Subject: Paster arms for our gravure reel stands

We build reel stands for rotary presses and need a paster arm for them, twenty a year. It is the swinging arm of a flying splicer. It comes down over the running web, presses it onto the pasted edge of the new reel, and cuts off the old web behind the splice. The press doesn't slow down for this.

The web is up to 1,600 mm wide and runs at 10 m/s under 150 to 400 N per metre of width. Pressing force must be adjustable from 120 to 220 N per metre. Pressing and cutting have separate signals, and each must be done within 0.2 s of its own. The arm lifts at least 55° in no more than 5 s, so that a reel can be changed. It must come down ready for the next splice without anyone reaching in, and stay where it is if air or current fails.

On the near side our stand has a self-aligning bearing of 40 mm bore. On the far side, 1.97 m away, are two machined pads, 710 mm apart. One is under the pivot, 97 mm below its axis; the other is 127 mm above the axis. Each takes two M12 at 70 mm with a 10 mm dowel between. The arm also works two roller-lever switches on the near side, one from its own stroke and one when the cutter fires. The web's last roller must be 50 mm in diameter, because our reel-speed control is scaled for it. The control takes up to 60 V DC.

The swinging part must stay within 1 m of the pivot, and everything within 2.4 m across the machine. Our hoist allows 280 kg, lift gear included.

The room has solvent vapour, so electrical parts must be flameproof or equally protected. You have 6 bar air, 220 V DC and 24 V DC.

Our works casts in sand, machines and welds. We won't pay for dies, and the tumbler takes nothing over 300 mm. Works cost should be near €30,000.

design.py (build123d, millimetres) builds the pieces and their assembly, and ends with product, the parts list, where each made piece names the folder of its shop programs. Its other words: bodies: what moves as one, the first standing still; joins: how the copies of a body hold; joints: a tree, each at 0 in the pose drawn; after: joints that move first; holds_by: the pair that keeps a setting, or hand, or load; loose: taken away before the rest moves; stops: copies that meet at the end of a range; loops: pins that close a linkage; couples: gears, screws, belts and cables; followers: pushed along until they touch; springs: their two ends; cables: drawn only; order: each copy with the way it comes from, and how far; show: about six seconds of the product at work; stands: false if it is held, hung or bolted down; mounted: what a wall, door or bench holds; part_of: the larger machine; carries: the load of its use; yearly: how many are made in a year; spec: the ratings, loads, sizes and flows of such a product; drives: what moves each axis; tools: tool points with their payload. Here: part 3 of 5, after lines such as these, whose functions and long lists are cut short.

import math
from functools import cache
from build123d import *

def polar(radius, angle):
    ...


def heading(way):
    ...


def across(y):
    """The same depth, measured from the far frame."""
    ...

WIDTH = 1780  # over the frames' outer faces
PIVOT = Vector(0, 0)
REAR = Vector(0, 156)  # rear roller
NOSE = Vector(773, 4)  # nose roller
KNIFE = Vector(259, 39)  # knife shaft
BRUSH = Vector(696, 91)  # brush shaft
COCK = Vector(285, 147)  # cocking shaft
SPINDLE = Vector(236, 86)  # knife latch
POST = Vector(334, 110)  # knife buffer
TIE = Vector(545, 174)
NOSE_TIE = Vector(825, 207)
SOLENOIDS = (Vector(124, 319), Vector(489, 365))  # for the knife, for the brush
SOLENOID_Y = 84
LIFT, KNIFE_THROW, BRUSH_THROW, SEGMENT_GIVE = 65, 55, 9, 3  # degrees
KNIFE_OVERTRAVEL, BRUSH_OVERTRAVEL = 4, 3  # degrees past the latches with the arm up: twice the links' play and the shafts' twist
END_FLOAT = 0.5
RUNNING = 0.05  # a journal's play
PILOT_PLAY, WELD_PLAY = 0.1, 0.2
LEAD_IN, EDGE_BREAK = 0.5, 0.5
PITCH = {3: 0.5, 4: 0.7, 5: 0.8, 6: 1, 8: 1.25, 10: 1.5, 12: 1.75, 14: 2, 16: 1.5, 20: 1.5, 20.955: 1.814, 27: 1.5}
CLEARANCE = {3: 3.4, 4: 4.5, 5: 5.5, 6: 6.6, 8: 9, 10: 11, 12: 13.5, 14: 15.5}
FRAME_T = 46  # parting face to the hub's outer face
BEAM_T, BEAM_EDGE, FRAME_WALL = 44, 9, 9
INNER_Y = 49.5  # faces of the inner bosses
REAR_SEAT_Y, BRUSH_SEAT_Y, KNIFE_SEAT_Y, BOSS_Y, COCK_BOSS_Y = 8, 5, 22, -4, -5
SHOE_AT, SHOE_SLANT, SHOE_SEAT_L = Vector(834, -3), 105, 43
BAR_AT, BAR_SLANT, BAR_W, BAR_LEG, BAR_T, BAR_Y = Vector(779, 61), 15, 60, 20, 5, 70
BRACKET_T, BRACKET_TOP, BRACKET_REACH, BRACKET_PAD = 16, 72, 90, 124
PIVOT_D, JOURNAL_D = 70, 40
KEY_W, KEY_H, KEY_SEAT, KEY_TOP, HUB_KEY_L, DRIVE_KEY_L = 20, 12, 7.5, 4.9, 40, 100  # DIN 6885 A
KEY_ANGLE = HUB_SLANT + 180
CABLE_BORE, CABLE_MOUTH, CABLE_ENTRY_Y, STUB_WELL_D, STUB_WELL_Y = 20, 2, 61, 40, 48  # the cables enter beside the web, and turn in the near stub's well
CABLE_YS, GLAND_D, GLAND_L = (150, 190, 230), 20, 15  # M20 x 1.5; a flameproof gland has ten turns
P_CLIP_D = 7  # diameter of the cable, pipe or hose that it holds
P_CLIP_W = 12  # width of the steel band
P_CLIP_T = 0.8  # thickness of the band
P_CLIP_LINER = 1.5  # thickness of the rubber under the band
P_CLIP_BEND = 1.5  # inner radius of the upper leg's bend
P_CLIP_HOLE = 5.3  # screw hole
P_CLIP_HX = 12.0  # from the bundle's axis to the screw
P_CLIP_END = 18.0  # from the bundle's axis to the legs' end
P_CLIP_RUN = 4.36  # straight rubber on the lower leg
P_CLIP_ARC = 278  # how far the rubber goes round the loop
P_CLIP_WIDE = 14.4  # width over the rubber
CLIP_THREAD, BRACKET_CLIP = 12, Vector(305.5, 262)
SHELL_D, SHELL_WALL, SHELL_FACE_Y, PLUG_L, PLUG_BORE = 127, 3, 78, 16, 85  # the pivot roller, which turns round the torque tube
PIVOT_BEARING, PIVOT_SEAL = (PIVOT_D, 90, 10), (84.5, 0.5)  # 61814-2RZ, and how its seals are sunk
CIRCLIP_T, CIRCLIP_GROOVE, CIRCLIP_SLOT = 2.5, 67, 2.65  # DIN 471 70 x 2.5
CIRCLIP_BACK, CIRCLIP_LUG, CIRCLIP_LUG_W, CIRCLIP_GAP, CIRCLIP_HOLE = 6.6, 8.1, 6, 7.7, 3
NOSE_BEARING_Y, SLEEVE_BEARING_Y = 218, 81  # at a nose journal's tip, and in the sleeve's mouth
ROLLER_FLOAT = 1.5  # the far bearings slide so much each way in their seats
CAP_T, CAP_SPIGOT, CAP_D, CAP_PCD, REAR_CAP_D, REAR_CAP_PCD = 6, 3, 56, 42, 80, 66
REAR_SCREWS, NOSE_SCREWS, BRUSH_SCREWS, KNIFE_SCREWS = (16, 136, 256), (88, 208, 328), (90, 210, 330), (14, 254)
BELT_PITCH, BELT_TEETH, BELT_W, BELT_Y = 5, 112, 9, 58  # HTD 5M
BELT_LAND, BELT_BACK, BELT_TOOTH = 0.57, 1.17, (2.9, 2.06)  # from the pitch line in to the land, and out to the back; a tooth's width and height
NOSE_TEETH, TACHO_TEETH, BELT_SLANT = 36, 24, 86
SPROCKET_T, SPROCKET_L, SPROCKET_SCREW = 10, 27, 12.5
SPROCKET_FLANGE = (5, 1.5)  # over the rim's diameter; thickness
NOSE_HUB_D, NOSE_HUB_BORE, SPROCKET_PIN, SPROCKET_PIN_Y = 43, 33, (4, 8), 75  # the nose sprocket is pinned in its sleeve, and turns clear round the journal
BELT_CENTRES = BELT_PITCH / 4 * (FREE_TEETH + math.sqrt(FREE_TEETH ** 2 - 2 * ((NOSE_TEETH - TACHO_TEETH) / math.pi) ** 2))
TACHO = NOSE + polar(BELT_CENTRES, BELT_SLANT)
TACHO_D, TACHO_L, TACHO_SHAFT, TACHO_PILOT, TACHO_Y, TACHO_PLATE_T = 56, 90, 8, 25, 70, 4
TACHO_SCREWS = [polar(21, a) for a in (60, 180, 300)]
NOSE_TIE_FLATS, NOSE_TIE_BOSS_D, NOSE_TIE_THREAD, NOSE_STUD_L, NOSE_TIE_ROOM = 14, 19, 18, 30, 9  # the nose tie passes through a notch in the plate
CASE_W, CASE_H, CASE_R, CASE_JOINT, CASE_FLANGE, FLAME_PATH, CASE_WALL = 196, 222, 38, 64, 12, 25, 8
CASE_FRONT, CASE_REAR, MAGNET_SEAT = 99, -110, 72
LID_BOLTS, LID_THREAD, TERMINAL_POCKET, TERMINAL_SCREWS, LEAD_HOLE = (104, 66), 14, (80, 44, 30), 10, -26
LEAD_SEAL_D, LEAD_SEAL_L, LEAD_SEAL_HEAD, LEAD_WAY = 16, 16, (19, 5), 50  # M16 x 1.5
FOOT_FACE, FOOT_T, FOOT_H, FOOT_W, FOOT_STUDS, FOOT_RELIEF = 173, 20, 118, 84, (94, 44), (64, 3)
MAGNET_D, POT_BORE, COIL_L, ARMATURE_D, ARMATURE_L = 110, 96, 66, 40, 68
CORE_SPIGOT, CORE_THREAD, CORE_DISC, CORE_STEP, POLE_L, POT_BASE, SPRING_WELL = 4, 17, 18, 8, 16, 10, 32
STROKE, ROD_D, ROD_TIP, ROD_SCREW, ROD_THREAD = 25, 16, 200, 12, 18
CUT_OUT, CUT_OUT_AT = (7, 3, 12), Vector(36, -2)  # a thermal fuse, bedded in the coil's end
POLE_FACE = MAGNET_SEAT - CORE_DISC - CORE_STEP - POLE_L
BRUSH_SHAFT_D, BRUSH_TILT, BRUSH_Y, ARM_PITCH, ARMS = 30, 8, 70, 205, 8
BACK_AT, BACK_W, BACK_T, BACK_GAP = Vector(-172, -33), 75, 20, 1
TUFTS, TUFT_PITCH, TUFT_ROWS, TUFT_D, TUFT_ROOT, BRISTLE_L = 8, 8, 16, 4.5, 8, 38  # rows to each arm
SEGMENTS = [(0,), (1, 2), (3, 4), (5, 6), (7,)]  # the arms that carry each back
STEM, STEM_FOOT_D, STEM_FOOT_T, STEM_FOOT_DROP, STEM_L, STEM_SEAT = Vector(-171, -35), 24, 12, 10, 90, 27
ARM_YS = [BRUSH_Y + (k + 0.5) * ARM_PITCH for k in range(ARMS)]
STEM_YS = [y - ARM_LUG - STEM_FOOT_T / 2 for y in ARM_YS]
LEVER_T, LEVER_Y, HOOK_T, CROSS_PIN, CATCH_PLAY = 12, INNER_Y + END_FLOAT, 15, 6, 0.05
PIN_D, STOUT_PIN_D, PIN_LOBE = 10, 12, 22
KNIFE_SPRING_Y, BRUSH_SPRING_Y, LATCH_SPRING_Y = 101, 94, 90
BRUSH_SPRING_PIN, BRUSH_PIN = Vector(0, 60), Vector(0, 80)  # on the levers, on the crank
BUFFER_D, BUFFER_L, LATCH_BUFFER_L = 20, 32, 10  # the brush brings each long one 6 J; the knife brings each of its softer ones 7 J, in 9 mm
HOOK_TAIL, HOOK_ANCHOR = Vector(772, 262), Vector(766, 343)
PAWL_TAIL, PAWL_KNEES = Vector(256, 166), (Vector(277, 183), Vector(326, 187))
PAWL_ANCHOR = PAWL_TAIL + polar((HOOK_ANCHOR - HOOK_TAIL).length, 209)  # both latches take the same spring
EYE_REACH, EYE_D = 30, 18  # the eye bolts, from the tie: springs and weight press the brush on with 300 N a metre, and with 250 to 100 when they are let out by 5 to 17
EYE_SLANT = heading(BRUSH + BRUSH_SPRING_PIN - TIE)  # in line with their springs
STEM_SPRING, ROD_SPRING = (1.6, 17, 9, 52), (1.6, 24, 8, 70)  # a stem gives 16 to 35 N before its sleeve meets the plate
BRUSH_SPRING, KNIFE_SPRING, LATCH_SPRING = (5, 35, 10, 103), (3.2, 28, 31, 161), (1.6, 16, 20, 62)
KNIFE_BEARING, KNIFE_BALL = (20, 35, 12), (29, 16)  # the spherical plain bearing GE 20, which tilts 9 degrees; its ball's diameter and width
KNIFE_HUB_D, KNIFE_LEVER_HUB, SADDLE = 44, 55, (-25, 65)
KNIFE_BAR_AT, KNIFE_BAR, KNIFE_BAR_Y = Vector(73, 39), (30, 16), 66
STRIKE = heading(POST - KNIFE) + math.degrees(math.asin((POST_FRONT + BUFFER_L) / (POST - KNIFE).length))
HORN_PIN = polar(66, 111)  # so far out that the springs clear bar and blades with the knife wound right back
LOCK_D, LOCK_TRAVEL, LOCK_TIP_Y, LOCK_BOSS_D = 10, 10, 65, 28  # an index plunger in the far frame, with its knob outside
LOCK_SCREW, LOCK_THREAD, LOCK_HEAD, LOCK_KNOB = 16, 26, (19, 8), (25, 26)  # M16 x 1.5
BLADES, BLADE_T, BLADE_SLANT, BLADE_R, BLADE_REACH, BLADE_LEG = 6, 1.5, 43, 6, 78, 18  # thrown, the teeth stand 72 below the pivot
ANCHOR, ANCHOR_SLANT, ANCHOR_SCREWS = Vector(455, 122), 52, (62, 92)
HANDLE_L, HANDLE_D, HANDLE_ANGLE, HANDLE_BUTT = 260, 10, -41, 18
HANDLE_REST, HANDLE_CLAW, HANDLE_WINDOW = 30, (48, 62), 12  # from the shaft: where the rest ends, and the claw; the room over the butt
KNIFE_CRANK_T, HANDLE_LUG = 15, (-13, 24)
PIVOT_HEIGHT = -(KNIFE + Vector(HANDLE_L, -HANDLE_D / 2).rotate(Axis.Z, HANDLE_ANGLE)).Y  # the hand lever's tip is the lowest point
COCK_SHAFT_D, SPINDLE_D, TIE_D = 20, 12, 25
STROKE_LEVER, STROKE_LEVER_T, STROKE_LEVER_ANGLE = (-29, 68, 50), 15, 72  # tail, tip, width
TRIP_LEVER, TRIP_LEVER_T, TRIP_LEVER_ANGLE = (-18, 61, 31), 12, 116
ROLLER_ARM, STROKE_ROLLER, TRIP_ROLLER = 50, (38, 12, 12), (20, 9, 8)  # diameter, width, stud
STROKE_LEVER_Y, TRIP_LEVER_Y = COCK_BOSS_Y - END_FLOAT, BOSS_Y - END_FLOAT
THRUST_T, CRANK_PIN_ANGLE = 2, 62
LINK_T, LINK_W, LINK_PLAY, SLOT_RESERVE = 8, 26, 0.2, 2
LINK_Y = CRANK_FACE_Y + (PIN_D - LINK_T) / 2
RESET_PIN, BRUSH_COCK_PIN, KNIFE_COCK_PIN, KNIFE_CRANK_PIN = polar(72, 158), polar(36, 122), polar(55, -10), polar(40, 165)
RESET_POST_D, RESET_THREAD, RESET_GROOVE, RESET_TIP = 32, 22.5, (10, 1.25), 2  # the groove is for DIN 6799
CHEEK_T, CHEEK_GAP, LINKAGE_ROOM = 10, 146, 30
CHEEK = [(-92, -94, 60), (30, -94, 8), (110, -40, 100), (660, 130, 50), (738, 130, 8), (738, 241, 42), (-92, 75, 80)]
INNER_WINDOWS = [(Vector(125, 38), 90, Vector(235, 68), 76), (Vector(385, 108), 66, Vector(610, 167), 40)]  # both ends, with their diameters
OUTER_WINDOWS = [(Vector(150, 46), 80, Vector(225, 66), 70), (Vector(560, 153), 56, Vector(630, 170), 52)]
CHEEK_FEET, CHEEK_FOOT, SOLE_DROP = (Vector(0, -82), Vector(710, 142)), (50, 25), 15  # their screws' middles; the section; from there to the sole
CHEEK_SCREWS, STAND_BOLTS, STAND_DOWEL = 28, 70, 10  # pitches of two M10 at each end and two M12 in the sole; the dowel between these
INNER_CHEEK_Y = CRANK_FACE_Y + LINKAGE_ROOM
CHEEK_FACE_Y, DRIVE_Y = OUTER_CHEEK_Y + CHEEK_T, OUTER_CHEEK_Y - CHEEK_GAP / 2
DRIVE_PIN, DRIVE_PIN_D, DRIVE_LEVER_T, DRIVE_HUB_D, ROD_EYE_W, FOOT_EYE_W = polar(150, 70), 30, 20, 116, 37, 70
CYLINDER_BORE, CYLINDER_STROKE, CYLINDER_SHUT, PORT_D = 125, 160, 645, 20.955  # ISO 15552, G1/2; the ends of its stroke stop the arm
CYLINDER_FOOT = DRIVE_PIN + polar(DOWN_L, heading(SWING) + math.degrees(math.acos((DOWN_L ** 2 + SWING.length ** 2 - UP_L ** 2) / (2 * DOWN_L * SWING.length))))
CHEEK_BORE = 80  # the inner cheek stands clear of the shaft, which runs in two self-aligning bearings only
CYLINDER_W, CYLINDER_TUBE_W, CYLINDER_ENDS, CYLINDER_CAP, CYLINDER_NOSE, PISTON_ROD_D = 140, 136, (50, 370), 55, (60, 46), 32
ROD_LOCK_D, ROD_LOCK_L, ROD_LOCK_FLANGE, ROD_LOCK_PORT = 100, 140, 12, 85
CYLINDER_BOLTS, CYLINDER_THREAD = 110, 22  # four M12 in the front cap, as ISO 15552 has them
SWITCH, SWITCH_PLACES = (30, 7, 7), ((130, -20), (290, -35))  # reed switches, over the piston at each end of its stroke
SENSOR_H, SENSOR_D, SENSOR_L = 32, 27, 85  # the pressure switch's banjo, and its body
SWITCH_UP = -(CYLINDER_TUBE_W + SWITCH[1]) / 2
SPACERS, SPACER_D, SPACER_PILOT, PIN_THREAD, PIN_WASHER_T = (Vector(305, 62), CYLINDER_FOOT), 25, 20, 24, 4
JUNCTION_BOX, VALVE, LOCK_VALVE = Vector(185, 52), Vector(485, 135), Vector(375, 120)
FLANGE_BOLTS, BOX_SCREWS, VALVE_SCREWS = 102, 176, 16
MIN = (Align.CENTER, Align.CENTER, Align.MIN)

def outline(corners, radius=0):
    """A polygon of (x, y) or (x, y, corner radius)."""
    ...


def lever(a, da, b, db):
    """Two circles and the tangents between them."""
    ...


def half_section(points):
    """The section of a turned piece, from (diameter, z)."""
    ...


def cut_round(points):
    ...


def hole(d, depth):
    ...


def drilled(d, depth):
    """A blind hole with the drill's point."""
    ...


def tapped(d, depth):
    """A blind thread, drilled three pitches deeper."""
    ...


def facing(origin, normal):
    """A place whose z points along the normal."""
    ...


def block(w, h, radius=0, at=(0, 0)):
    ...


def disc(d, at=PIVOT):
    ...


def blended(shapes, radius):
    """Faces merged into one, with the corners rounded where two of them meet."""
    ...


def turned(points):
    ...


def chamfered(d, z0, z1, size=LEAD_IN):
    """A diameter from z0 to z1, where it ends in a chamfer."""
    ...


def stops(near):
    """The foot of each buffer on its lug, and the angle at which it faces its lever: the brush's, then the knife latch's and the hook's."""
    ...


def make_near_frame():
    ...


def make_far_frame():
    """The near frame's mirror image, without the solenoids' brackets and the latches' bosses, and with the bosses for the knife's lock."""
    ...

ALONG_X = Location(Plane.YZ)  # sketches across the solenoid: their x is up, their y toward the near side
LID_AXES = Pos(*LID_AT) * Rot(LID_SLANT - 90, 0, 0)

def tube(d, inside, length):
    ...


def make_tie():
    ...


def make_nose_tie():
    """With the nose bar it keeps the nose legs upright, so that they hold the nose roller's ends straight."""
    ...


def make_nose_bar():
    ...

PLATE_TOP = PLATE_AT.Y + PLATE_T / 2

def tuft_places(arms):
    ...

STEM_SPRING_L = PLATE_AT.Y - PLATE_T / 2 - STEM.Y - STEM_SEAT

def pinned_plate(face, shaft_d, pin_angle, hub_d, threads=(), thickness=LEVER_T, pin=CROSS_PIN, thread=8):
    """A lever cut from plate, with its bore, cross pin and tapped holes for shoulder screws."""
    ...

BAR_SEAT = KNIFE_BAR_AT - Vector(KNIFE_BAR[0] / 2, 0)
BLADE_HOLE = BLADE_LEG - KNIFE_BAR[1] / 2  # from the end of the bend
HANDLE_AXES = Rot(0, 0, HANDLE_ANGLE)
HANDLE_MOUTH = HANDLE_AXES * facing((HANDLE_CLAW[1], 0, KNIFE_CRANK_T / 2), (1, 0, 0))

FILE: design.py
HANDLE_HOLE, HANDLE_CORNER = (HANDLE_D + LINK_PLAY, HANDLE_CLAW[1] - HANDLE_BUTT), 4
HANDLE_NOTCH = [(HANDLE_CLAW[1] + 6, 0), (HANDLE_CLAW[0], 0), (HANDLE_CLAW[0], HANDLE_WINDOW, HANDLE_CORNER), (HANDLE_BUTT - 2, HANDLE_WINDOW, HANDLE_CORNER),
                (HANDLE_BUTT - 2, 0, HANDLE_CORNER), (HANDLE_REST, 0), (HANDLE_REST, HANDLE_LUG[0] - 8)]


def knife_crank_outline():
    low, high = HANDLE_LUG
    lug = HANDLE_AXES * outline([(0, low), (HANDLE_CLAW[1], low, 3), (HANDLE_CLAW[1], high, 8), (12, high, 20), (0, high - 6)])
    return blended([lever(PIVOT, KNIFE_HUB_D, KNIFE_CRANK_PIN, LINK_W), lug], 3)


def make_knife_crank():
    """The hand lever's seat is open: a grooved rest under the butt, and a grooved claw over the bar further out."""
    plate = pinned_plate(knife_crank_outline(), KNIFE_BEARING[0], CRANK_PIN_ANGLE, KNIFE_HUB_D, [KNIFE_CRANK_PIN], KNIFE_CRANK_T)
    with BuildPart() as crank:
        add(plate)
        with Locations(HANDLE_MOUTH):
            drilled(*HANDLE_HOLE)
        extrude(HANDLE_AXES * outline([*HANDLE_NOTCH, (HANDLE_NOTCH[0][0], HANDLE_NOTCH[-1][1])]), amount=KNIFE_CRANK_T, mode=Mode.SUBTRACT)
    return crank.part


def make_hand_lever():
    """A loose bar that cocks the knife on the bench. It bears only while it is lifted; let go, it tips over the rest and drops out, unless its tip lies on the bench."""
    with BuildPart() as bar:
        Cylinder(HANDLE_D / 2, HANDLE_L - HANDLE_BUTT, align=MIN)
    return bar.part


def slot_ends(cock_pin, centre, crank_pin, overtravel):
    """The slot pushes the pin past the latch with the arm up, and leaves it free with the arm down."""
    pin = centre + crank_pin.rotate(Axis.Z, overtravel)
    return (pin - COCK - cock_pin.rotate(Axis.Z, -LIFT)).length + LINK_PLAY / 2, round((pin - COCK - cock_pin).length) + SLOT_RESERVE


BRUSH_SLOT = slot_ends(BRUSH_COCK_PIN, BRUSH, BRUSH_PIN, -BRUSH_OVERTRAVEL)
KNIFE_SLOT = slot_ends(KNIFE_COCK_PIN, KNIFE, KNIFE_CRANK_PIN, KNIFE_OVERTRAVEL)


def link(start, end, pin=PIN_D):
    """An eye at the origin, and a slot or a second eye along x."""
    d = PIN_D + LINK_PLAY
    with BuildPart() as part:
        extrude(lever(PIVOT, LINK_W, Vector(end, 0), LINK_W), amount=LINK_T)
        chamfer(part.faces().filter_by(Plane.XY).edges(), EDGE_BREAK)
        extrude([disc(pin + LINK_PLAY), lever(Vector(start, 0), d, Vector(end, 0), d) if start < end else disc(d, Vector(end, 0))], amount=LINK_T, mode=Mode.SUBTRACT)
    return part.part


def make_reset_link():
    return link(COCK.length, COCK.length, STOUT_PIN_D)


def make_brush_link():
    return link(*BRUSH_SLOT)


def make_knife_link():
    return link(*KNIFE_SLOT)


RESET_POST_L = INNER_CHEEK_Y - LINK_Y - LINK_T - END_FLOAT
RESET_CLIP = RESET_POST_L + LINK_T + 2 * END_FLOAT
RESET_END = RESET_CLIP + RESET_GROOVE[1] + RESET_TIP
RESET_PILOT = chamfered(SPACER_PILOT - RUNNING, 0, 1 - CHEEK_T)[::-1]


def make_reset_pin():
    """A stout post, piloted and bolted in the inner cheek, with z = 0 on the cheek. The link's 1400 N bend its short pin with 40 MPa, and load its seat with 13."""
    groove, width = RESET_GROOVE
    with BuildPart() as post:
        turned([(0, 1 - CHEEK_T), *RESET_PILOT, *chamfered(RESET_POST_D, 0, RESET_POST_L), *chamfered(STOUT_PIN_D, RESET_POST_L, RESET_END), (0, RESET_END)])
        cut_round([(groove, RESET_CLIP), (RESET_POST_D, RESET_CLIP), (RESET_POST_D, RESET_CLIP + width), (groove, RESET_CLIP + width)])
        with Locations(facing((0, 0, 1 - CHEEK_T), (0, 0, -1))):
            tapped(10, RESET_THREAD)
    return post.part


# Lift drive

def cheek(bore_d, plain, reamed, threads, windows):
    with BuildPart() as part:
        extrude(outline(CHEEK), amount=CHEEK_T)
        extrude([disc(bore_d)] + [lever(*window) for window in windows], amount=CHEEK_T, mode=Mode.SUBTRACT)
        chamfer(part.faces().filter_by(Plane.XY).edges(), EDGE_BREAK)
        extrude([disc(d, at) for at, d in plain + threads] + [disc(SPACER_PILOT, at) for at in reamed], amount=CHEEK_T, mode=Mode.SUBTRACT)
    return part.part


FLANGE_HOLES = [polar(FLANGE_BOLTS / math.sqrt(2), 45 + 90 * k) for k in range(4)]
BOX_HOLES = [JUNCTION_BOX + Vector(side * BOX_SCREWS / 2, 0) for side in (1, -1)]
VALVE_HOLES = [at + Vector(side * VALVE_SCREWS / 2, 0) for at in (VALVE, LOCK_VALVE) for side in (1, -1)]
CHEEK_HOLES = [at + Vector(side * CHEEK_SCREWS / 2, 0) for at in CHEEK_FEET for side in (1, -1)]
INNER_CHEEK = (CHEEK_BORE, [(at, CLEARANCE[10]) for at in CHEEK_HOLES], [*SPACERS, RESET_PIN], [], INNER_WINDOWS)
OUTER_CHEEK = (JOURNAL_D + 16, [(at, CLEARANCE[d]) for places, d in ((FLANGE_HOLES, 14), (CHEEK_HOLES, 10)) for at in places], SPACERS,
               [(at, d) for places, d in ((BOX_HOLES, 4), (VALVE_HOLES, 3)) for at in places], OUTER_WINDOWS)


def make_inner_cheek():
    return cheek(*INNER_CHEEK)


def make_outer_cheek():
    return cheek(*OUTER_CHEEK)


CHEEK_FOOT_ENDS = [facing((side * CHEEK_SCREWS / 2, 0, z), (0, 0, z)) for z in (CHEEK_GAP / 2, -CHEEK_GAP / 2) for side in (1, -1)]
SOLE_HOLES = [facing((0, -SOLE_DROP, z), (0, -1, 0)) for z in (0, STAND_BOLTS / 2, -STAND_BOLTS / 2)]


def make_cheek_foot():
    """One under the pivot, one under the cylinder's eye. Each sole stands proud of the cheeks, and is held on a pad of the reel stand by two M12 and a dowel."""
    with BuildPart() as foot:
        extrude(block(*CHEEK_FOOT, at=(0, CHEEK_FOOT[1] / 2 - SOLE_DROP)), amount=CHEEK_GAP / 2, both=True)
        with Locations(*CHEEK_FOOT_ENDS):
            tapped(10, PIN_THREAD)
        for at, d in zip(SOLE_HOLES, (STAND_DOWEL, 12, 12)):
            with Locations(at):
                hole(d, CHEEK_FOOT[1])
    return foot.part


def tapped_pin(profile):
    """A turned pin, symmetric about z = 0, with M10 at each end; the profile runs from one end inward."""
    end = profile[0][1]
    with BuildPart() as pin:
        turned([(0, end), *profile, *[(d, -z) for d, z in profile[::-1]], (0, -end)])
        with Locations(Pos(0, 0, end), facing((0, 0, -end), (0, 0, -1))):
            tapped(10, PIN_THREAD)
    return pin.part


SPACER_END = chamfered(SPACER_PILOT - RUNNING, CHEEK_GAP / 2, CHEEK_GAP / 2 + CHEEK_T - 1)[::-1] + [(SPACER_D - RUNNING, CHEEK_GAP / 2)]
ROD_PIN_HALF = ROD_EYE_W / 2 + END_FLOAT + DRIVE_LEVER_T
ROD_PIN_END = chamfered(DRIVE_PIN_D - RUNNING, ROD_PIN_HALF - 2, ROD_PIN_HALF + 0.1, 1)[::-1]
FOOT_SLEEVE = (32, SPACER_D + 1, (CHEEK_GAP - FOOT_EYE_W) / 2 - END_FLOAT)


def make_cheek_spacer():
    return tapped_pin(SPACER_END)


def make_rod_pin():
    return tapped_pin(ROD_PIN_END)


def make_foot_sleeve():
    return tube(*FOOT_SLEEVE)


DRIVE_EYE = DRIVE_PIN.rotate(Axis.Z, -KEY_ANGLE)
DRIVE_SET_SCREW = facing((DRIVE_HUB_D / 2, 0, DRIVE_LEVER_T / 2), (1, 0, 0))


def drive_lever_outline():
    return lever(PIVOT, DRIVE_HUB_D, DRIVE_EYE, 2 * DRIVE_PIN_D)


def make_drive_lever():
    """One on each side of the rod's eye; the keyway faces x."""
    with BuildPart() as part:
        extrude(drive_lever_outline(), amount=DRIVE_LEVER_T)
        extrude([disc(PIVOT_D), disc(DRIVE_PIN_D, DRIVE_EYE)], amount=DRIVE_LEVER_T, mode=Mode.SUBTRACT)
        Box(PIVOT_D / 2 + KEY_TOP, KEY_W, DRIVE_LEVER_T, align=(Align.MIN, Align.CENTER, Align.MIN), mode=Mode.SUBTRACT)
        with Locations(DRIVE_SET_SCREW):
            hole(8, DRIVE_HUB_D / 2)
    return part.part


# Springs, as fitted

ROD_SPRING_L = STROKE + SPRING_WELL


def hooked(a, b, sizes, behind=None, pin=PIN_D):
    """The ends of a tension spring's wire, round two pins or from so far behind a."""
    way, reach = (b - a).normalized(), (pin + sizes[0] + PILOT_PLAY) / 2
    return a - way * (reach if behind is None else behind), b + way * reach


BRUSH_SPRING_ENDS = hooked(TIE + polar(EYE_REACH, EYE_SLANT), BRUSH + BRUSH_SPRING_PIN, BRUSH_SPRING, -LEAD_IN, STOUT_PIN_D)
KNIFE_SPRING_ENDS = hooked(ANCHOR, KNIFE + HORN_PIN, KNIFE_SPRING)
PAWL_SPRING_ENDS, HOOK_SPRING_ENDS = hooked(PAWL_ANCHOR, PAWL_TAIL, LATCH_SPRING), hooked(HOOK_ANCHOR, HOOK_TAIL, LATCH_SPRING)


def span(ends):
    return round((ends[1] - ends[0]).length, 1)


def spring(sizes, fitted):
    return tube(sizes[1], sizes[1] - 2 * sizes[0], fitted)


def tension_spring(sizes, ends):
    """The coils as a tube, with a hook at each end; the length runs to the middle of their wire."""
    wire, mean, length = sizes[0], sizes[1] - sizes[0], span(ends)
    with BuildPart() as part:
        add(Pos(0, 0, 0.8 * mean) * spring(sizes, length - 1.6 * mean))
        with Locations(*[Location((0, 0, z), (90, 0, 0)) for z in (mean / 2, length - mean / 2)]):
            Torus(mean / 2, wire / 2)
        Cylinder(sizes[1], length, align=MIN, mode=Mode.INTERSECT)
    return part.part


def make_stem_spring():
    return spring(STEM_SPRING, STEM_SPRING_L)


def make_rod_spring():
    return spring(ROD_SPRING, ROD_SPRING_L)


def make_brush_spring():
    return tension_spring(BRUSH_SPRING, BRUSH_SPRING_ENDS)


def make_knife_spring():
    return tension_spring(KNIFE_SPRING, KNIFE_SPRING_ENDS)


def make_latch_spring():
    return tension_spring(LATCH_SPRING, PAWL_SPRING_ENDS)


# Standard parts

CAP_HEADS = {3: (5.5, 2.5), 4: (7, 3), 6: (10, 5), 8: (13, 6), 10: (16, 8), 12: (18, 10)}  # head, key
HEXAGONS = {6: (10, 4, 5.2), 8: (13, 5.3, 6.8), 10: (16, 6.4, 8.4), 14: (21, 8.8, 12.8)}  # across flats, head, nut
SHOULDERS = {10: (8, 13, 16, 7, 5), 12: (10, 16, 18, 8, 6)}  # ISO 7379: thread, its length, head, its height, key


def shank(d, length, top=0):
    return [(0, -length), *chamfered(d, top, -length, min(0.6, 0.12 * d))[::-1]]


def socket(key, top, depth):
    extrude(Pos(0, 0, top) * outline([polar(key / math.sqrt(3), 60 * k) for k in range(6)]), amount=-depth, mode=Mode.SUBTRACT)


def hexagon(flats, height, bore_d=0):
    corners, edge = flats / math.cos(math.radians(30)), flats / 16
    with BuildPart() as part:
        extrude(outline([polar(corners / 2, 60 * k) for k in range(6)]), amount=height)
        section = [(bore_d, 0), (flats - 0.2, 0), (corners + 0.2, edge), (corners + 0.2, height - edge), (flats - 0.2, height), (bore_d, height)]
        revolve(half_section(section), Axis.Z, mode=Mode.INTERSECT)
    return part.part


@cache
def make_cap_screw(d, length):
    head, key = CAP_HEADS[d]
    with BuildPart() as screw:
        turned([*shank(d, length), *chamfered(head, 0, d, 0.09 * d), (0, d)])
        socket(key, d, 0.55 * d)
    return screw.part


@cache
def make_countersunk_screw(d, length):
    with BuildPart() as screw:
        turned([*shank(d, length, -0.62 * d), (2.24 * d, 0), (0, 0)])
        socket({4: 2.5, 6: 4, 8: 5, 12: 8}[d], 0, 0.44 * d)
    return screw.part


@cache
def make_button_screw(length):
    with BuildPart() as screw:
        turned([*shank(5, length), (9.5, 0), (9.5, 0.4), (8.6, 1.1), (6.4, 2.1), (3.8, 2.75), (0, 2.75)])
        socket(3, 2.75, 1.6)
    return screw.part


@cache
def make_hex_bolt(d, length):
    head = hexagon(*HEXAGONS[d][:2])
    with BuildPart() as bolt:
        turned([*shank(d, length), (0, 0)])
        add(head)
    return bolt.part


@cache
def make_nut(d):
    return hexagon(HEXAGONS[d][0], HEXAGONS[d][2], d)


@cache
def make_lock_nut():
    plain = make_nut(6)
    with BuildPart() as nut:
        add(plain)
        turned([(6, 5.2), (9.4, 5.2), (8, 7), (6, 7)])
    return nut.part


@cache
def make_set_screw(d, length):
    with BuildPart() as screw:
        turned([*shank(d, length), (0, 0)])
        socket(d / 2, 0, min(0.4 * length, d))
    return screw.part


@cache
def make_stud(d, length):
    with BuildPart() as stud:
        turned([*shank(d, length), (0, 0)])
    return stud.part


@cache
def make_wood_screw():
    with BuildPart() as screw:
        turned([(0, -25), (0.3, -25), (4, -20.2), (4, -2), (8, 0), (0, 0)])
        Box(8, 1, 2, mode=Mode.SUBTRACT)
    return screw.part


@cache
def make_ring(inside, d, length):
    """A washer, shim or sleeve."""
    return tube(d, inside, length)


def ball_race(inside, d, width, play=0):
    land, top = [inside + share * (d - inside) + play for share in (0.32, 0.7)]
    return [(land, 0), (land, 0.25 * width), (top, 0.4 * width), (top, 0.6 * width), (land, 0.75 * width), (land, width)]


@cache
def make_inner_ring(inside, d, width):
    with BuildPart() as ring:
        turned([(inside, 0), *ball_race(inside, d, width), (inside, width)])
    return ring.part


@cache
def make_outer_ring(inside, d, width):
    with BuildPart() as ring:
        turned([(d, 0), *ball_race(inside, d, width, 0.1), (d, width)])
    return ring.part


def make_pivot_outer_ring():
    """With its two seals, which lie under the rings' faces."""
    plain = make_outer_ring(*PIVOT_BEARING)
    with BuildPart() as ring:
        add(plain)
        with Locations(facing((0, 0, 0), (0, 0, -1)), Pos(0, 0, PIVOT_BEARING[2])):
            hole(*PIVOT_SEAL)
    return ring.part


def make_knife_inner_ring():
    """The ball's middle is the origin."""
    d, width = KNIFE_BALL
    with BuildPart() as ring:
        Sphere(d / 2)
        Cylinder(d, width, mode=Mode.INTERSECT)
        Cylinder(KNIFE_BEARING[0] / 2, width, mode=Mode.SUBTRACT)
    return ring.part


def make_knife_outer_ring():
    with BuildPart() as ring:
        Cylinder(KNIFE_BEARING[1] / 2, KNIFE_BEARING[2])
        Sphere((KNIFE_BALL[0] + RUNNING) / 2, mode=Mode.SUBTRACT)
    return ring.part


def make_circlip():
    """It thins toward its lugs, which lie at -y."""
    r, lug = CIRCLIP_GROOVE / 2, (CIRCLIP_GAP + CIRCLIP_LUG_W) / 2
    down = math.sqrt((r + CIRCLIP_LUG - CIRCLIP_HOLE) ** 2 - lug ** 2)
    with BuildPart() as ring:
        with BuildSketch():
            with Locations((0, 0.2 * CIRCLIP_BACK)):
                Circle(r + 0.8 * CIRCLIP_BACK)
            with Locations((-lug, -r / 2), (lug, -r / 2)):
                Rectangle(CIRCLIP_LUG_W, r, align=(Align.CENTER, Align.MAX))
            Circle(r + CIRCLIP_LUG, mode=Mode.INTERSECT)
            Circle(r, mode=Mode.SUBTRACT)
            Rectangle(CIRCLIP_GAP, 2 * r, align=(Align.CENTER, Align.MAX), mode=Mode.SUBTRACT)
            with Locations((-lug, -down), (lug, -down)):
                Circle(CIRCLIP_HOLE / 2, mode=Mode.SUBTRACT)
        extrude(amount=CIRCLIP_T)
    return ring.part


@cache
def make_bush(inside, d, length):
    with BuildPart() as bush:
        turned([(inside, 0.4), (inside + 0.8, 0), (d - 1, 0), *chamfered(d, LEAD_IN, length), (inside + 0.8, length), (inside, length - 0.4)])
    return bush.part


@cache
def make_shoulder_screw(d, length):
    thread, reach, head, height, key = SHOULDERS[d]
    neck = thread - 1.4 * PITCH[thread]
    with BuildPart() as screw:
        turned([*shank(thread, reach, -3), (neck, -3), (neck, 0), (d, 0), (d, length), *chamfered(head, length, length + height), (0, length + height)])
        socket(key, length + height, 0.6 * height)
    return screw.part


@cache
def make_spring_pin(d, length):
    """Its middle is at the origin."""
    with BuildPart() as pin:
        turned([(0.6 * d, -length / 2), *chamfered(d, 0, -length / 2)[:0:-1], *chamfered(d, 0, length / 2)[1:], (0.6 * d, length / 2)])
        Box(0.12 * d, d, length, align=(Align.CENTER, Align.MAX, Align.CENTER), mode=Mode.SUBTRACT)
    return pin.part


@cache
def make_key(length):
    with BuildPart() as key:
        with BuildSketch():
            SlotOverall(length, KEY_W)
        extrude(amount=KEY_H)
    return key.part


@cache
def make_grease_nipple():
    body = hexagon(7, 3)
    with BuildPart() as nipple:
        turned([*shank(6, 4.5), (6, 3), (4.9, 4.4), (4.9, 5.8), (6.5, 6.8), (6.5, 7.9), (3.2, 10.5), (2, 10.5), (2, 9.8), (0, 9.8)])
        add(body)
    return nipple.part


@cache
def make_cable_gland():
    body, nut = hexagon(24, 5.8, 9), hexagon(24, 8.5, 9)
    with BuildPart() as gland:
        turned([(9, -GLAND_L), *chamfered(GLAND_D, 0, -GLAND_L)[::-1], (GLAND_D, 8), (23, 8), (23, 17), (20, 22), (15, 24), (9, 24)])
        add([body, Pos(0, 0, 6.8) * nut])
    return gland.part

@cache
def make_split_ring(inside, d, thickness, gap):
    """A spring washer or an E-clip, open toward x."""
    with BuildPart() as ring:
        add(tube(d, inside, thickness))
        Box(d, gap, thickness, align=(Align.MIN, Align.CENTER, Align.MIN), mode=Mode.SUBTRACT)
    return ring.part


def make_lock_body():
    """An index plunger's fixed part; z = 0 lies on the frame."""
    head = hexagon(*LOCK_HEAD)
    with BuildPart() as body:
        turned([*shank(LOCK_SCREW, LOCK_THREAD), (0, 0)])
        add(head)
        Cylinder((LOCK_D + PILOT_PLAY) / 2, 3 * LOCK_THREAD, mode=Mode.SUBTRACT)
    return body.part


def make_lock_pin():
    """Its moving part, drawn back and turned to its rest position."""
    (d, height), low = LOCK_KNOB, LOCK_HEAD[1] + LOCK_TRAVEL + LEAD_IN
    with BuildPart() as pin:
        turned([(0, -LOCK_TIP_Y), *chamfered(LOCK_D - RUNNING, low, -LOCK_TIP_Y, 0.8)[::-1], (0, low)])
        revolve(Plane.XZ * outline([(0, low), (0.3 * d, low), (0.3 * d, low + 0.4 * height, 8), (d / 2, low + 0.65 * height, 4), (d / 2, low + height, 5), (0, low + height)]), Axis.Z)
    return pin.part


@cache
def make_eye_bolt():
    """DIN 444 M8 x 70, with the eye's middle at the origin."""
    with BuildPart() as bolt:
        turned([*shank(8, 70), (0, 0)])
        with Locations(Rot(90, 0, 0)):
            Cylinder(EYE_D / 2, 9)
            Cylinder(4, 9, mode=Mode.SUBTRACT)
    return bolt.part


@cache
def make_buffer(length):
    with BuildPart() as buffer:
        turned([*shank(6, 8), *chamfered(BUFFER_D, 0, length, 1), (0, length)])
    return buffer.part


def make_p_clip_band():
    r, b = P_CLIP_D / 2 + P_CLIP_LINER + P_CLIP_T / 2, P_CLIP_BEND + P_CLIP_T / 2  # to the middle of the band: the loop, the upper leg's bend
    zl, zu = r + P_CLIP_T / 2, 1.5 * P_CLIP_T + 0.2
    fall = math.asin((zl - zu - b) / (r + b))
    xb = (r + b) * math.cos(fall)
    deg = math.degrees(fall)
    with BuildPart() as band:
        with BuildLine(Plane.XZ) as path:
            Line((P_CLIP_END, P_CLIP_T / 2), (0, P_CLIP_T / 2))
            CenterArc((0, zl), r, -90, -270 - deg)
            CenterArc((xb, zu + b), b, 180 - deg, 90 + deg)
            Line((xb, zu), (P_CLIP_END, zu))
        with BuildSketch(Plane(origin=(P_CLIP_END, 0, P_CLIP_T / 2), x_dir=(0, 1, 0), z_dir=(-1, 0, 0))):
            Rectangle(P_CLIP_W, P_CLIP_T)
        sweep(path=path.line)
        with Locations((P_CLIP_HX, 0)):
            Cylinder(P_CLIP_HOLE / 2, 10, mode=Mode.SUBTRACT)
        fillet(band.edges().filter_by(Axis.Z).group_by(Axis.X)[-1], 0.4 * P_CLIP_W)  # the legs' rounded ends
    return band.part


def make_p_clip_liner():
    r = P_CLIP_D / 2 + P_CLIP_LINER  # the band's inside
    zl = r + P_CLIP_T
    with BuildPart() as liner:
        with BuildSketch(Plane.YZ) as channel:  # a channel that grips the band's edges
            with Locations((0, (P_CLIP_T + P_CLIP_LINER - 0.8) / 2)):
                Rectangle(P_CLIP_WIDE, P_CLIP_T + P_CLIP_LINER + 0.8)
            with Locations((0, P_CLIP_T / 2)):
                Rectangle(P_CLIP_W + 0.1, P_CLIP_T + 0.1, mode=Mode.SUBTRACT)
            with Locations((0, -0.5)):
                Rectangle(P_CLIP_W - 4, 1.2, mode=Mode.SUBTRACT)
        extrude(amount=P_CLIP_RUN)
        revolve(channel.sketch, axis=Axis((0, 0, zl), (0, 1, 0)), revolution_arc=P_CLIP_ARC)
        split(bisect_by=Plane.XY)  # the screw presses the lips flat on the face below
    return liner.part


def make_cable_sleeve():
    with BuildPart() as sleeve:
        turned([(16, -15), (CABLE_BORE, -15), (CABLE_BORE, 0), (28, 0), (28, 3), (20, 3), (16, 1)])
    return sleeve.part


def make_lead_seal():
    head = hexagon(*LEAD_SEAL_HEAD)
    with BuildPart() as seal:
        turned([*shank(LEAD_SEAL_D, LEAD_SEAL_L), (0, 0)])
        add(head)
        with GridLocations(4, 1, 2, 1):
            Cylinder(1.25, 3 * LEAD_SEAL_L, mode=Mode.SUBTRACT)
    return seal.part


def make_earth_lug():
    """Its barrel points along y."""
    with BuildPart() as lug:
        extrude(lever(PIVOT, 8, Vector(0, 9), 3.3), amount=0.75)
        with Locations(Location((0, 8.6, 1.9), (90, 0, 0))):
            Cylinder(1.65, 4.8)
            Cylinder(0.9, 4.8, mode=Mode.SUBTRACT)
        Cylinder(2.15, 3, mode=Mode.SUBTRACT)
    return lug.part


def make_taper_pin():
    with BuildPart() as pin:
        turned([(0, -16), (7.4, -16), (8, 16), (0, 16)])
    return pin.part


# Bought units

def make_follower_stud(d, width, stud):
    """A cam follower's stud, with its slot and oil hole."""
    with BuildPart() as part:
        turned([*shank(stud, stud + 2), (0.84 * d, 0), (0.84 * d, width + 1), (d / 6, width + 1), (d / 6, width - 2), (0, width - 2)])
        with Locations((0, 0, width + 1)):
            Box(0.6 * d, d / 25, 3, mode=Mode.SUBTRACT)
    return part.part


def make_follower_roller(d, width, stud):
    return make_bush(0.84 * d + 0.1, d, width)


def tufts(arms):
    """The bristles spread from their roots."""
    with BuildPart() as tuft:
        turned([(0, TUFT_ROOT), (TUFT_D, TUFT_ROOT), (TUFT_D, 0), (TUFT_PITCH - 1, -3), (TUFT_PITCH - 0.2, -BRISTLE_L), (0, -BRISTLE_L)])
    return Part([tuft.solid().moved(Pos(0, 0, -BACK_T) * at) for at in tuft_places(arms)])


@cache
def make_short_bristles():
    return tufts(1)


@cache
def make_long_bristles():
    return tufts(2)


def pitch_radius(teeth):
    return teeth * BELT_PITCH / (2 * math.pi)


BELT_LEAN = math.asin((pitch_radius(NOSE_TEETH) - pitch_radius(TACHO_TEETH)) / BELT_CENTRES)
BELT_RUN = BELT_CENTRES * math.cos(BELT_LEAN) / BELT_PITCH
NOSE_PHASE = BELT_SLANT + 90 - math.degrees(BELT_LEAN)
TACHO_PHASE = NOSE_PHASE - (math.ceil(BELT_RUN) - BELT_RUN) * 360 / TACHO_TEETH


def belt_place(k):
    """A tooth's place on the pitch line and its outward angle, clockwise from where the belt leaves the nose sprocket."""
    lean, far_centre = math.degrees(BELT_LEAN), Vector(BELT_CENTRES, 0)
    big, small, wrap = pitch_radius(NOSE_TEETH), pitch_radius(TACHO_TEETH), TACHO_TEETH * (0.5 - lean / 180)
    if k < BELT_RUN:
        return polar(big, 90 - lean) + polar(k * BELT_PITCH, -lean), 90 - lean
    if k < BELT_RUN + wrap:
        angle = 90 - lean - (k - BELT_RUN) * 360 / TACHO_TEETH
        return far_centre + polar(small, angle), angle
    if k < 2 * BELT_RUN + wrap:
        return far_centre + polar(small, lean - 90) - polar((k - BELT_RUN - wrap) * BELT_PITCH, lean), lean - 90
    angle = lean - 90 - (k - 2 * BELT_RUN - wrap) * 360 / NOSE_TEETH
    return polar(big, angle), angle


def belt_tooth(top, play=0):
    """From the pitch line, with x outward; with play, it is the gap that takes the tooth."""
    half, tip = BELT_TOOTH[0] / 2 + play, -BELT_LAND - BELT_TOOTH[1] - play / 3
    return outline([(top, -half), (top, half), (tip, half, half - 0.05), (tip, -half, half - 0.05)])


def make_belt():
    """From the nose roller's axis, with the tachogenerator on x; z = 0 is its far edge."""
    outside, inside = [lever(PIVOT, 2 * (pitch_radius(NOSE_TEETH) + rise), Vector(BELT_CENTRES, 0), 2 * (pitch_radius(TACHO_TEETH) + rise)) for rise in (BELT_BACK, -BELT_LAND)]
    with BuildPart() as belt:
        extrude(outside, amount=BELT_W)
        extrude(inside, amount=BELT_W, mode=Mode.SUBTRACT)
        extrude([Pos(at) * Rot(0, 0, angle) * belt_tooth(0) for at, angle in map(belt_place, range(BELT_TEETH))], amount=BELT_W)
    return belt.part


NOSE_SPROCKET, TACHO_SPROCKET = (NOSE_TEETH, NOSE_HUB_BORE, NOSE_HUB_D, False), (TACHO_TEETH, TACHO_SHAFT, 25, True)  # teeth, bore, hub, and a set screw in place of a pin


def make_sprocket(teeth, inside, hub, screw):
    """A tooth gap faces x. Each sprocket has one flange, on its hub's side; the two hubs point opposite ways, so the belt is held between the flanges."""
    r, half, (over, flange_t) = pitch_radius(teeth), SPROCKET_T / 2, SPROCKET_FLANGE
    rim, gap = 2 * (r - BELT_LAND - RUNNING), Pos(r, 0, -half) * belt_tooth(1, 0.3)
    with BuildPart() as sprocket:
        turned([(inside, -half), (rim, -half), (rim, half), (rim + over, half), (rim + over, half + flange_t), (hub, half + flange_t),
                (hub, SPROCKET_L - half), (inside, SPROCKET_L - half)])
        extrude([Rot(0, 0, 360 * k / teeth) * gap for k in range(teeth)], amount=SPROCKET_T, mode=Mode.SUBTRACT)
        with Locations(facing((hub / 2, 0, SPROCKET_SCREW if screw else SPROCKET_PIN_Y - BELT_Y), (1, 0, 0))):
            hole(5 if screw else SPROCKET_PIN[0], hub / 2)
    return sprocket.part


def make_tacho_case():
    with BuildPart() as case:
        turned([(TACHO_SHAFT + 0.1, -40), (TACHO_SHAFT + 0.1, 3), (TACHO_PILOT, 3), (TACHO_PILOT, 0), *chamfered(TACHO_D, 0, -TACHO_L, 3),
                (15, -TACHO_L), (13, -TACHO_L - 14), (8, -TACHO_L - 14), (8, -TACHO_L), (0, -TACHO_L), (0, -40)])
        with Locations(*TACHO_SCREWS):
            hole(4, 9)
    return case.part


def make_tacho_rotor():
    with BuildPart() as rotor:
        turned([(0, -39.9), *chamfered(TACHO_SHAFT - 0.02, -39.9, 36), (0, 36)])
    return rotor.part


def make_coil():
    """Its leads and the pocket for its cut-out are at z = 0."""
    with BuildPart() as coil:
        add(tube(POT_BORE - 1, ARMATURE_D, COIL_L))
        with Locations(CUT_OUT_AT):
            Box(CUT_OUT[0] + PILOT_PLAY, CUT_OUT[1] + PILOT_PLAY, CUT_OUT[2], align=MIN, mode=Mode.SUBTRACT)
    return coil.part


def make_cut_out():
    with BuildPart() as fuse:
        extrude(block(*CUT_OUT[:2], 1), amount=CUT_OUT[2])
    return fuse.part


def make_terminal_strip():
    with BuildPart() as strip:
        Box(27, 5.6, 2.5, align=MIN)
        with GridLocations(TERMINAL_SCREWS, 1, 3, 1):
            Box(4.2, 19, 7.4, align=MIN)
            with GridLocations(1, 11, 1, 2):
                Cylinder(2.9, 15.5, align=MIN)
            with Locations(Location((0, 0, 4), (90, 0, 0))):
                Cylinder(1.5, 19, mode=Mode.SUBTRACT)
        with GridLocations(TERMINAL_SCREWS, 1, 2, 1):
            Cylinder(1.6, 10, mode=Mode.SUBTRACT)
    return strip.part


def make_flange_bearing_housing():
    """UCF208, with its insert's outer ring."""
    with BuildPart() as housing:
        extrude(block(130, 130, 14), amount=16)
        turned([(0, 16), (99, 16), (92, 36), (0, 36)])
        cut_round([(0, 0), (100, 0), (100, 5), (70, 10.5), (51.9, 10.5), (51.9, 31.5), (74, 31.5), (74, 36), (0, 36)])
        extrude([disc(16, at) for at in FLANGE_HOLES], amount=16, mode=Mode.SUBTRACT)
    return housing.part


def make_flange_bearing_ring():
    with BuildPart() as ring:
        turned([(JOURNAL_D, 2), *chamfered(51.8, 2, 51.2), (JOURNAL_D, 51.2)])
        with Locations(facing((25.9, 0, 43.2), (1, 0, 0))):
            hole(8, 12)
    return ring.part


CYLINDER_PORTS = [Location(Plane((x + side * CYLINDER_CAP / 2, CYLINDER_W / 2, 0), x_dir=(side, 0, 0), z_dir=(0, 1, 0))) for x, side in zip(CYLINDER_ENDS, (1, -1))]
CYLINDER_HOLES = [ALONG_X * Pos(0, 0, CYLINDER_ENDS[1]) * at for at in GridLocations(CYLINDER_BOLTS, CYLINDER_BOLTS, 2, 2)]
PORT_DEPTH, THROTTLE_OUTLET = 14, facing((12, 0, 16), (1, 0, 0))
SENSOR_AXES, THROTTLE_SEATS = facing((0, 0, SENSOR_H / 2), (1, 0, 0)), [CYLINDER_PORTS[0] * Pos(0, 0, SENSOR_H), CYLINDER_PORTS[1]]
FITTING = [(8, 8), (8, 22), (13, 22), (15, 19), (15, 0), (0, 0), (0, 8)]  # push-in, for 8 mm tube


def make_cylinder_barrel():
    """From the foot's pin along x, with the ports toward y. It comes with its two reed switches clamped in its slots."""
    (rear, front), (nose_d, nose) = CYLINDER_ENDS, CYLINDER_NOSE
    with BuildPart() as barrel:
        extrude([ALONG_X * Pos(0, 0, x) * block(CYLINDER_W, CYLINDER_W, 14) for x in (rear, front - CYLINDER_CAP)], amount=CYLINDER_CAP)
        extrude(ALONG_X * Pos(0, 0, rear) * block(CYLINDER_TUBE_W, CYLINDER_TUBE_W, 24), amount=front - rear)
        extrude(ALONG_X * Pos(0, 0, front) * disc(nose_d), amount=nose)
        extrude(lever(PIVOT, 50, Vector(rear + 5, 0), 76), amount=FOOT_EYE_W / 2, both=True)
        with Locations(*[(x, SWITCH_UP, z) for x, z in SWITCH_PLACES]):
            Box(*SWITCH)
        with Locations(*CYLINDER_PORTS):
            hole(PORT_D, PORT_DEPTH)
        with Locations(*CYLINDER_HOLES):
            hole(12, CYLINDER_THREAD)
        Cylinder(SPACER_D / 2, FOOT_EYE_W, mode=Mode.SUBTRACT)
        with Locations(ALONG_X * Pos(0, 0, front + nose)):
            cut_round([(0, 0), (PISTON_ROD_D + 0.1, 0), (PISTON_ROD_D + 0.1, -nose - CYLINDER_CAP), (CYLINDER_BORE, -nose - CYLINDER_CAP),
                       (CYLINDER_BORE, rear + CYLINDER_CAP - front - nose), (0, rear + CYLINDER_CAP - front - nose)])
    return barrel.part


ROD_LOCK_INLET = facing((CYLINDER_ENDS[1] + ROD_LOCK_PORT, ROD_LOCK_D / 2 - 1, 0), (0, 1, 0))


def push_in_fitting():
    return Solid.revolve(half_section(FITTING), 360, Axis.Z)


def make_rod_lock():
    """On the barrel's nose, in the barrel's axes. Springs clamp the rod; air at the inlet frees it."""
    front = ALONG_X * Pos(0, 0, CYLINDER_ENDS[1])
    with BuildPart() as lock:
        extrude(front * block(CYLINDER_W, CYLINDER_W, 14), amount=ROD_LOCK_FLANGE)
        extrude(front * disc(ROD_LOCK_D), amount=ROD_LOCK_L)
        add(ROD_LOCK_INLET * push_in_fitting())
        extrude(front * disc(CYLINDER_NOSE[0]), amount=CYLINDER_NOSE[1], mode=Mode.SUBTRACT)
        extrude(front * disc(PISTON_ROD_D + 0.1), amount=ROD_LOCK_L, mode=Mode.SUBTRACT)
        extrude([at * disc(CLEARANCE[12]) for at in CYLINDER_HOLES], amount=ROD_LOCK_FLANGE, mode=Mode.SUBTRACT)
    return lock.part


def make_throttle():
    """A banjo with its needle on z and its push-in outlet toward x."""
    body = hexagon(24, 7)
    with BuildPart() as throttle:
        turned([*shank(PORT_D, 10), (26, 0), (26, 26), (10, 26), (10, 39), (0, 39)])
        add([Pos(0, 0, 26) * body, THROTTLE_OUTLET * Pos(0, 0, -2) * push_in_fitting()])
    return throttle.part


def make_pressure_switch():
    """A banjo between the cap end's port and its throttle, with the switch and its gland toward x."""
    head = hexagon(SENSOR_D, SENSOR_H)
    section = [(0, 0), (16, 0), (16, 20), (SENSOR_D, 20), (SENSOR_D, SENSOR_L - 15), (14, SENSOR_L - 15), (12, SENSOR_L), (0, SENSOR_L)]
    with BuildPart() as switch:
        turned([*shank(PORT_D, 10), (0, 0)])
        add([head, SENSOR_AXES * Solid.revolve(half_section(section), 360, Axis.Z)])
        with Locations((0, 0, SENSOR_H)):
            hole(PORT_D, PORT_DEPTH)
            hole(8, 2 * SENSOR_H)
    return switch.part


def make_cylinder_rod():
    """From its eye, with the piston toward -x."""
    back = CYLINDER_ENDS[0] + CYLINDER_CAP - CYLINDER_SHUT
    face = CYLINDER_ENDS[1] - CYLINDER_CAP - CYLINDER_STROKE - CYLINDER_SHUT
    section = [(0, back), (CYLINDER_BORE - 0.2, back), (CYLINDER_BORE - 0.2, face), (PISTON_ROD_D, face), (PISTON_ROD_D, -110), (46, -110), (46, -70), (34, -50), (34, -20), (0, -20)]
    with BuildPart() as rod:
        add(ALONG_X * Solid.revolve(half_section(section), 360, Axis.Z))
        Cylinder(35, ROD_EYE_W)
        Cylinder(DRIVE_PIN_D / 2, ROD_EYE_W, mode=Mode.SUBTRACT)
    return rod.part


VALVE_H, VALVE_PORTS, VALVE_COILS, LOCK_COIL = 18, (-9.5, 9.5), (-65, 65), 38
BOX_W, BOX_H, BOX_DEPTH, BOX_GLAND_Z = 160, 110, 60, 32
BOX_GLANDS = [(Vector(x, BOX_H / 2), 90) for x in (-56, -28, 0, 28, 56)] + [(Vector(BOX_W / 2, z), 0) for z in (39, 15, -15, -39)]  # place and way, in the side view
BOX_FEED = (Vector(-40, -BOX_H / 2), -90)


def air_valve(outlets, coils, silencers):
    """The outlets face -y, the supply and the silencers y; the coils stand at the ends."""
    with BuildPart() as valve:
        extrude(block(2 * coils[-1] - 26, 27, 1, (0, -9)), amount=VALVE_H)
        extrude([block(26, 40, 2, (x, -2.5)) for x in coils], amount=VALVE_H)
        add([facing((x, -22.5, VALVE_H / 2), (0, -1, 0)) * push_in_fitting() for x in outlets] + [facing((0, 4.5, VALVE_H / 2), (0, 1, 0)) * push_in_fitting()])
        add([facing((x, 4.5, VALVE_H / 2), (0, 1, 0)) * Solid.make_cone(6, 4, 18) for x in silencers])
        with GridLocations(VALVE_SCREWS, 1, 2, 1):
            Cylinder(1.65, 3 * VALVE_H, mode=Mode.SUBTRACT)
    return valve.part


def make_valve():
    return air_valve(VALVE_PORTS, VALVE_COILS, (-16, 16))


def make_lock_valve():
    return air_valve([0], [LOCK_COIL], [-16])


def make_junction_box():
    """Its y points down. Nine M16 glands take the arm's cables, and one M25 the feed."""
    def gland(at, angle, d, inside, length):
        section = half_section([(0, 0), (d, 0), (d, length - 6), (inside + 5, length), (inside, length), (inside, 2), (0, 2)])
        return facing((at.X, -at.Y, BOX_GLAND_Z), polar(1, -angle)) * Solid.revolve(section, 360, Axis.Z)

    with BuildPart() as box:
        extrude(block(BOX_W, BOX_H, 6), amount=BOX_DEPTH)
        extrude(block(BOX_SCREWS + 14, 20, 6), amount=4)
        add([gland(*place, 19, 8, 18) for place in BOX_GLANDS] + [gland(*BOX_FEED, 33, 17, 28)])
        with GridLocations(BOX_SCREWS, 1, 2, 1):
            Cylinder(CLEARANCE[4] / 2, 10, mode=Mode.SUBTRACT)
    return box.part


# Places in the product

NEAR, FAR, UP = Vector(0, -1, 0), Vector(0, 1, 0), Vector(0, 0, 1)


def spot(at, y):
    return Vector(at.X, y, at.Y + PIVOT_HEIGHT)


def way(angle):
    return Vector(1, 0, 0).rotate(Axis.Y, -angle)


def near(at, y, turn=0):
    """The piece's z points to the near side."""
    return Pos(spot(at, y)) * Rot(90, 0, 0) * Rot(0, 0, turn)


def far(at, y, turn=0):
    return near(at, y, turn) * Rot(180, 0, 0)


def outward(at, y, turn=0):
    """At both frames."""
    return [near(at, y, turn), far(at, across(y), turn)]


def inward(at, y, turn=0):
    return [far(at, y, turn), near(at, across(y), turn)]


def floating(places):
    """A roller's far end stands a little inward, in the middle of its float."""
    return [places[0], Pos(NEAR * ROLLER_FLOAT) * places[1]]


def plates(at, y, turn=0, thickness=LEVER_T):
    """At both frames, alike in the side view, from depth y inward."""
    return [near(at, y + thickness, turn), near(at, across(y), turn)]


def radial(at, y, angle, radius=0):
    """The piece's z points that way in the side view."""
    return Location(Plane(spot(at + polar(radius, angle), y), x_dir=FAR, z_dir=way(angle)))


def stretched(ends, y):
    return radial(ends[0], y, heading(ends[1] - ends[0])) * Rot(0, 0, 90)


FRAMES = [near(PIVOT, FRAME_T), near(PIVOT, across(FRAME_T))]
UNITS = [near(at, SOLENOID_Y) for at in SOLENOIDS]
COVERS = [unit * Rot(turn, 0, 0) * Pos(0, 0, CASE_JOINT) for unit in UNITS for turn in (0, 180)]
END_PLATES = [unit * ALONG_X * Pos(0, 0, CASE_REAR) for unit in UNITS]
TERMINALS = [unit * LID_AXES * Pos(0, 0, -TERMINAL_POCKET[2]) for unit in UNITS]
STUBS = [near(PIVOT, 0, KEY_ANGLE), far(PIVOT, WIDTH, KEY_ANGLE)]
HUB_CAPS = [near(PIVOT, y, KEY_ANGLE) for y in (FRAME_T / 2, across(FRAME_T / 2))]
SHOES = [near(SHOE_AT, y, SHOE_SLANT) for y in (FRAME_T - BEAM_T / 2, across(FRAME_T - BEAM_T / 2))]
NOSE_BAR, TACHO_PLATE = near(BAR_AT, across(BAR_Y), BAR_SLANT), near(TACHO, TACHO_Y + TACHO_PLATE_T)
NOSE_CAPS, BRUSH_CAP = outward(NOSE, 0, NOSE_SCREWS[0]), near(BRUSH, BRUSH_SEAT_Y, BRUSH_SCREWS[0])
BRUSH_ARMS = [near(BRUSH, y, BRUSH_TILT) for y in ARM_YS]
BACKS = [near(BRUSH, sum(ARM_YS[k] for k in arms) / len(arms), BRUSH_TILT) * Pos(BACK_AT) * Rot(-90, 0, 0) for arms in SEGMENTS]
STEMS = [Pos(spot(BRUSH + STEM, y)) for y in STEM_YS]
STEM_TOP = PLATE_TOP - STEM.Y
KNIFE_BAR_PLACE = near(KNIFE + KNIFE_BAR_AT, across(KNIFE_BAR_Y))
BLADE_ROOT = KNIFE + BAR_SEAT + Vector(BLADE_R, -BLADE_HOLE) + polar(BLADE_R + BLADE_T, 180 + BLADE_SLANT)
POSTS = inward(POST, INNER_Y, STRIKE + 90)
BRUSH_SPRING_YS, KNIFE_SPRING_YS = [(y, across(y)) for y in (BRUSH_SPRING_Y, KNIFE_SPRING_Y)]
CLIPS = [far(BRACKET_CLIP + Vector(P_CLIP_HX, 0), FRAME_T + BRACKET_REACH, 180)] + [radial(TIE, y, 90, TIE_D / 2) for y in CABLE_YS[1:]]
LATCH_FACE_Y, HOOK_FACE_Y, ANCHOR_FACE_Y = LEVER_Y + LEVER_T, LEVER_Y + HOOK_T, INNER_Y + LEVER_T
STROKE_FACE_Y, TRIP_FACE_Y = STROKE_LEVER_Y - STROKE_LEVER_T, TRIP_LEVER_Y - TRIP_LEVER_T
STROKE_ROLLER_AT, TRIP_ROLLER_AT = COCK + polar(ROLLER_ARM, STROKE_LEVER_ANGLE), SPINDLE + polar(ROLLER_ARM, TRIP_LEVER_ANGLE)
BRUSH_LINK_ANGLE, KNIFE_LINK_ANGLE = heading(BRUSH + BRUSH_PIN - COCK - BRUSH_COCK_PIN), heading(KNIFE + KNIFE_CRANK_PIN - COCK - KNIFE_COCK_PIN)
CYLINDER_ANGLE = heading(DRIVE_PIN - CYLINDER_FOOT)
CYLINDER = near(CYLINDER_FOOT, DRIVE_Y, CYLINDER_ANGLE)
DRIVE_LEVER_YS = [DRIVE_Y + side * (ROD_PIN_HALF - DRIVE_LEVER_T / 2) for side in (-1, 1)]
SPACER_ENDS = [near(at, INNER_CHEEK_Y) for at in SPACERS] + [far(at, CHEEK_FACE_Y) for at in SPACERS] + [far(RESET_PIN, INNER_CHEEK_Y + CHEEK_T)]
PIN_ENDS = SPACER_ENDS + [near(DRIVE_PIN, DRIVE_Y - ROD_PIN_END[0][1]), far(DRIVE_PIN, DRIVE_Y + ROD_PIN_END[0][1])]
VALVE_PLACE, LOCK_VALVE_PLACE, BOX_PLACE = far(VALVE, CHEEK_FACE_Y, 180), far(LOCK_VALVE, CHEEK_FACE_Y, 180), far(JUNCTION_BOX, CHEEK_FACE_Y)
SWITCHES = [(CYLINDER_FOOT + Vector(x, SWITCH_UP).rotate(Axis.Z, CYLINDER_ANGLE), DRIVE_Y - z) for x, z in SWITCH_PLACES]
BRUSH_STOP, *LATCH_STOPS = stops(True)
REAR_BEARINGS = floating(inward(REAR, REAR_SEAT_Y + CAP_SPIGOT))
NOSE_BEARINGS, SLEEVE_BEARINGS = floating(inward(NOSE, NOSE_BEARING_Y)), floating(inward(NOSE, SLEEVE_BEARING_Y))
PIVOT_BEARINGS, KNIFE_BEARINGS = floating(inward(PIVOT, SHELL_FACE_Y)), outward(KNIFE, INNER_Y - KNIFE_BALL[1] / 2)
COIL_END = POLE_FACE + POLE_L - COIL_L


def on_axis(x):
    """Along both solenoids."""
    return [unit * ALONG_X * Pos(0, 0, x) for unit in UNITS]


def foot_studs(x):
    return [at * stud * Rot(180, 0, 0) for at in on_axis(x) for stud in GridLocations(*FOOT_STUDS, 2, 2)]


if __name__ == "__main__":
    assembly = Compound(children=[
        FRAMES[0] * make_near_frame(),  # Near frame-1
        FRAMES[1] * make_far_frame(),  # Far frame-1
        near(TIE, across(INNER_Y)) * make_tie(),  # Tie-1
        *[at * make_countersunk_screw(12, 75) for at in outward(TIE, BOSS_Y)],  # Tie screw
        near(NOSE_TIE, across(INNER_Y)) * make_nose_tie(),  # Nose tie-1

        far(NOSE_TIE, INNER_Y + NOSE_STUD_L / 2) * make_set_screw(8, NOSE_STUD_L),  # Nose tie stud-1
        far(NOSE_TIE, across(BOSS_Y)) * make_ring(8.4, 16, 1.6),  # Nose tie washer-1
        far(NOSE_TIE, across(BOSS_Y) + 1.6) * make_cap_screw(8, 70),  # Nose tie screw-1
        NOSE_BAR * make_nose_bar(),  # Nose bar-1
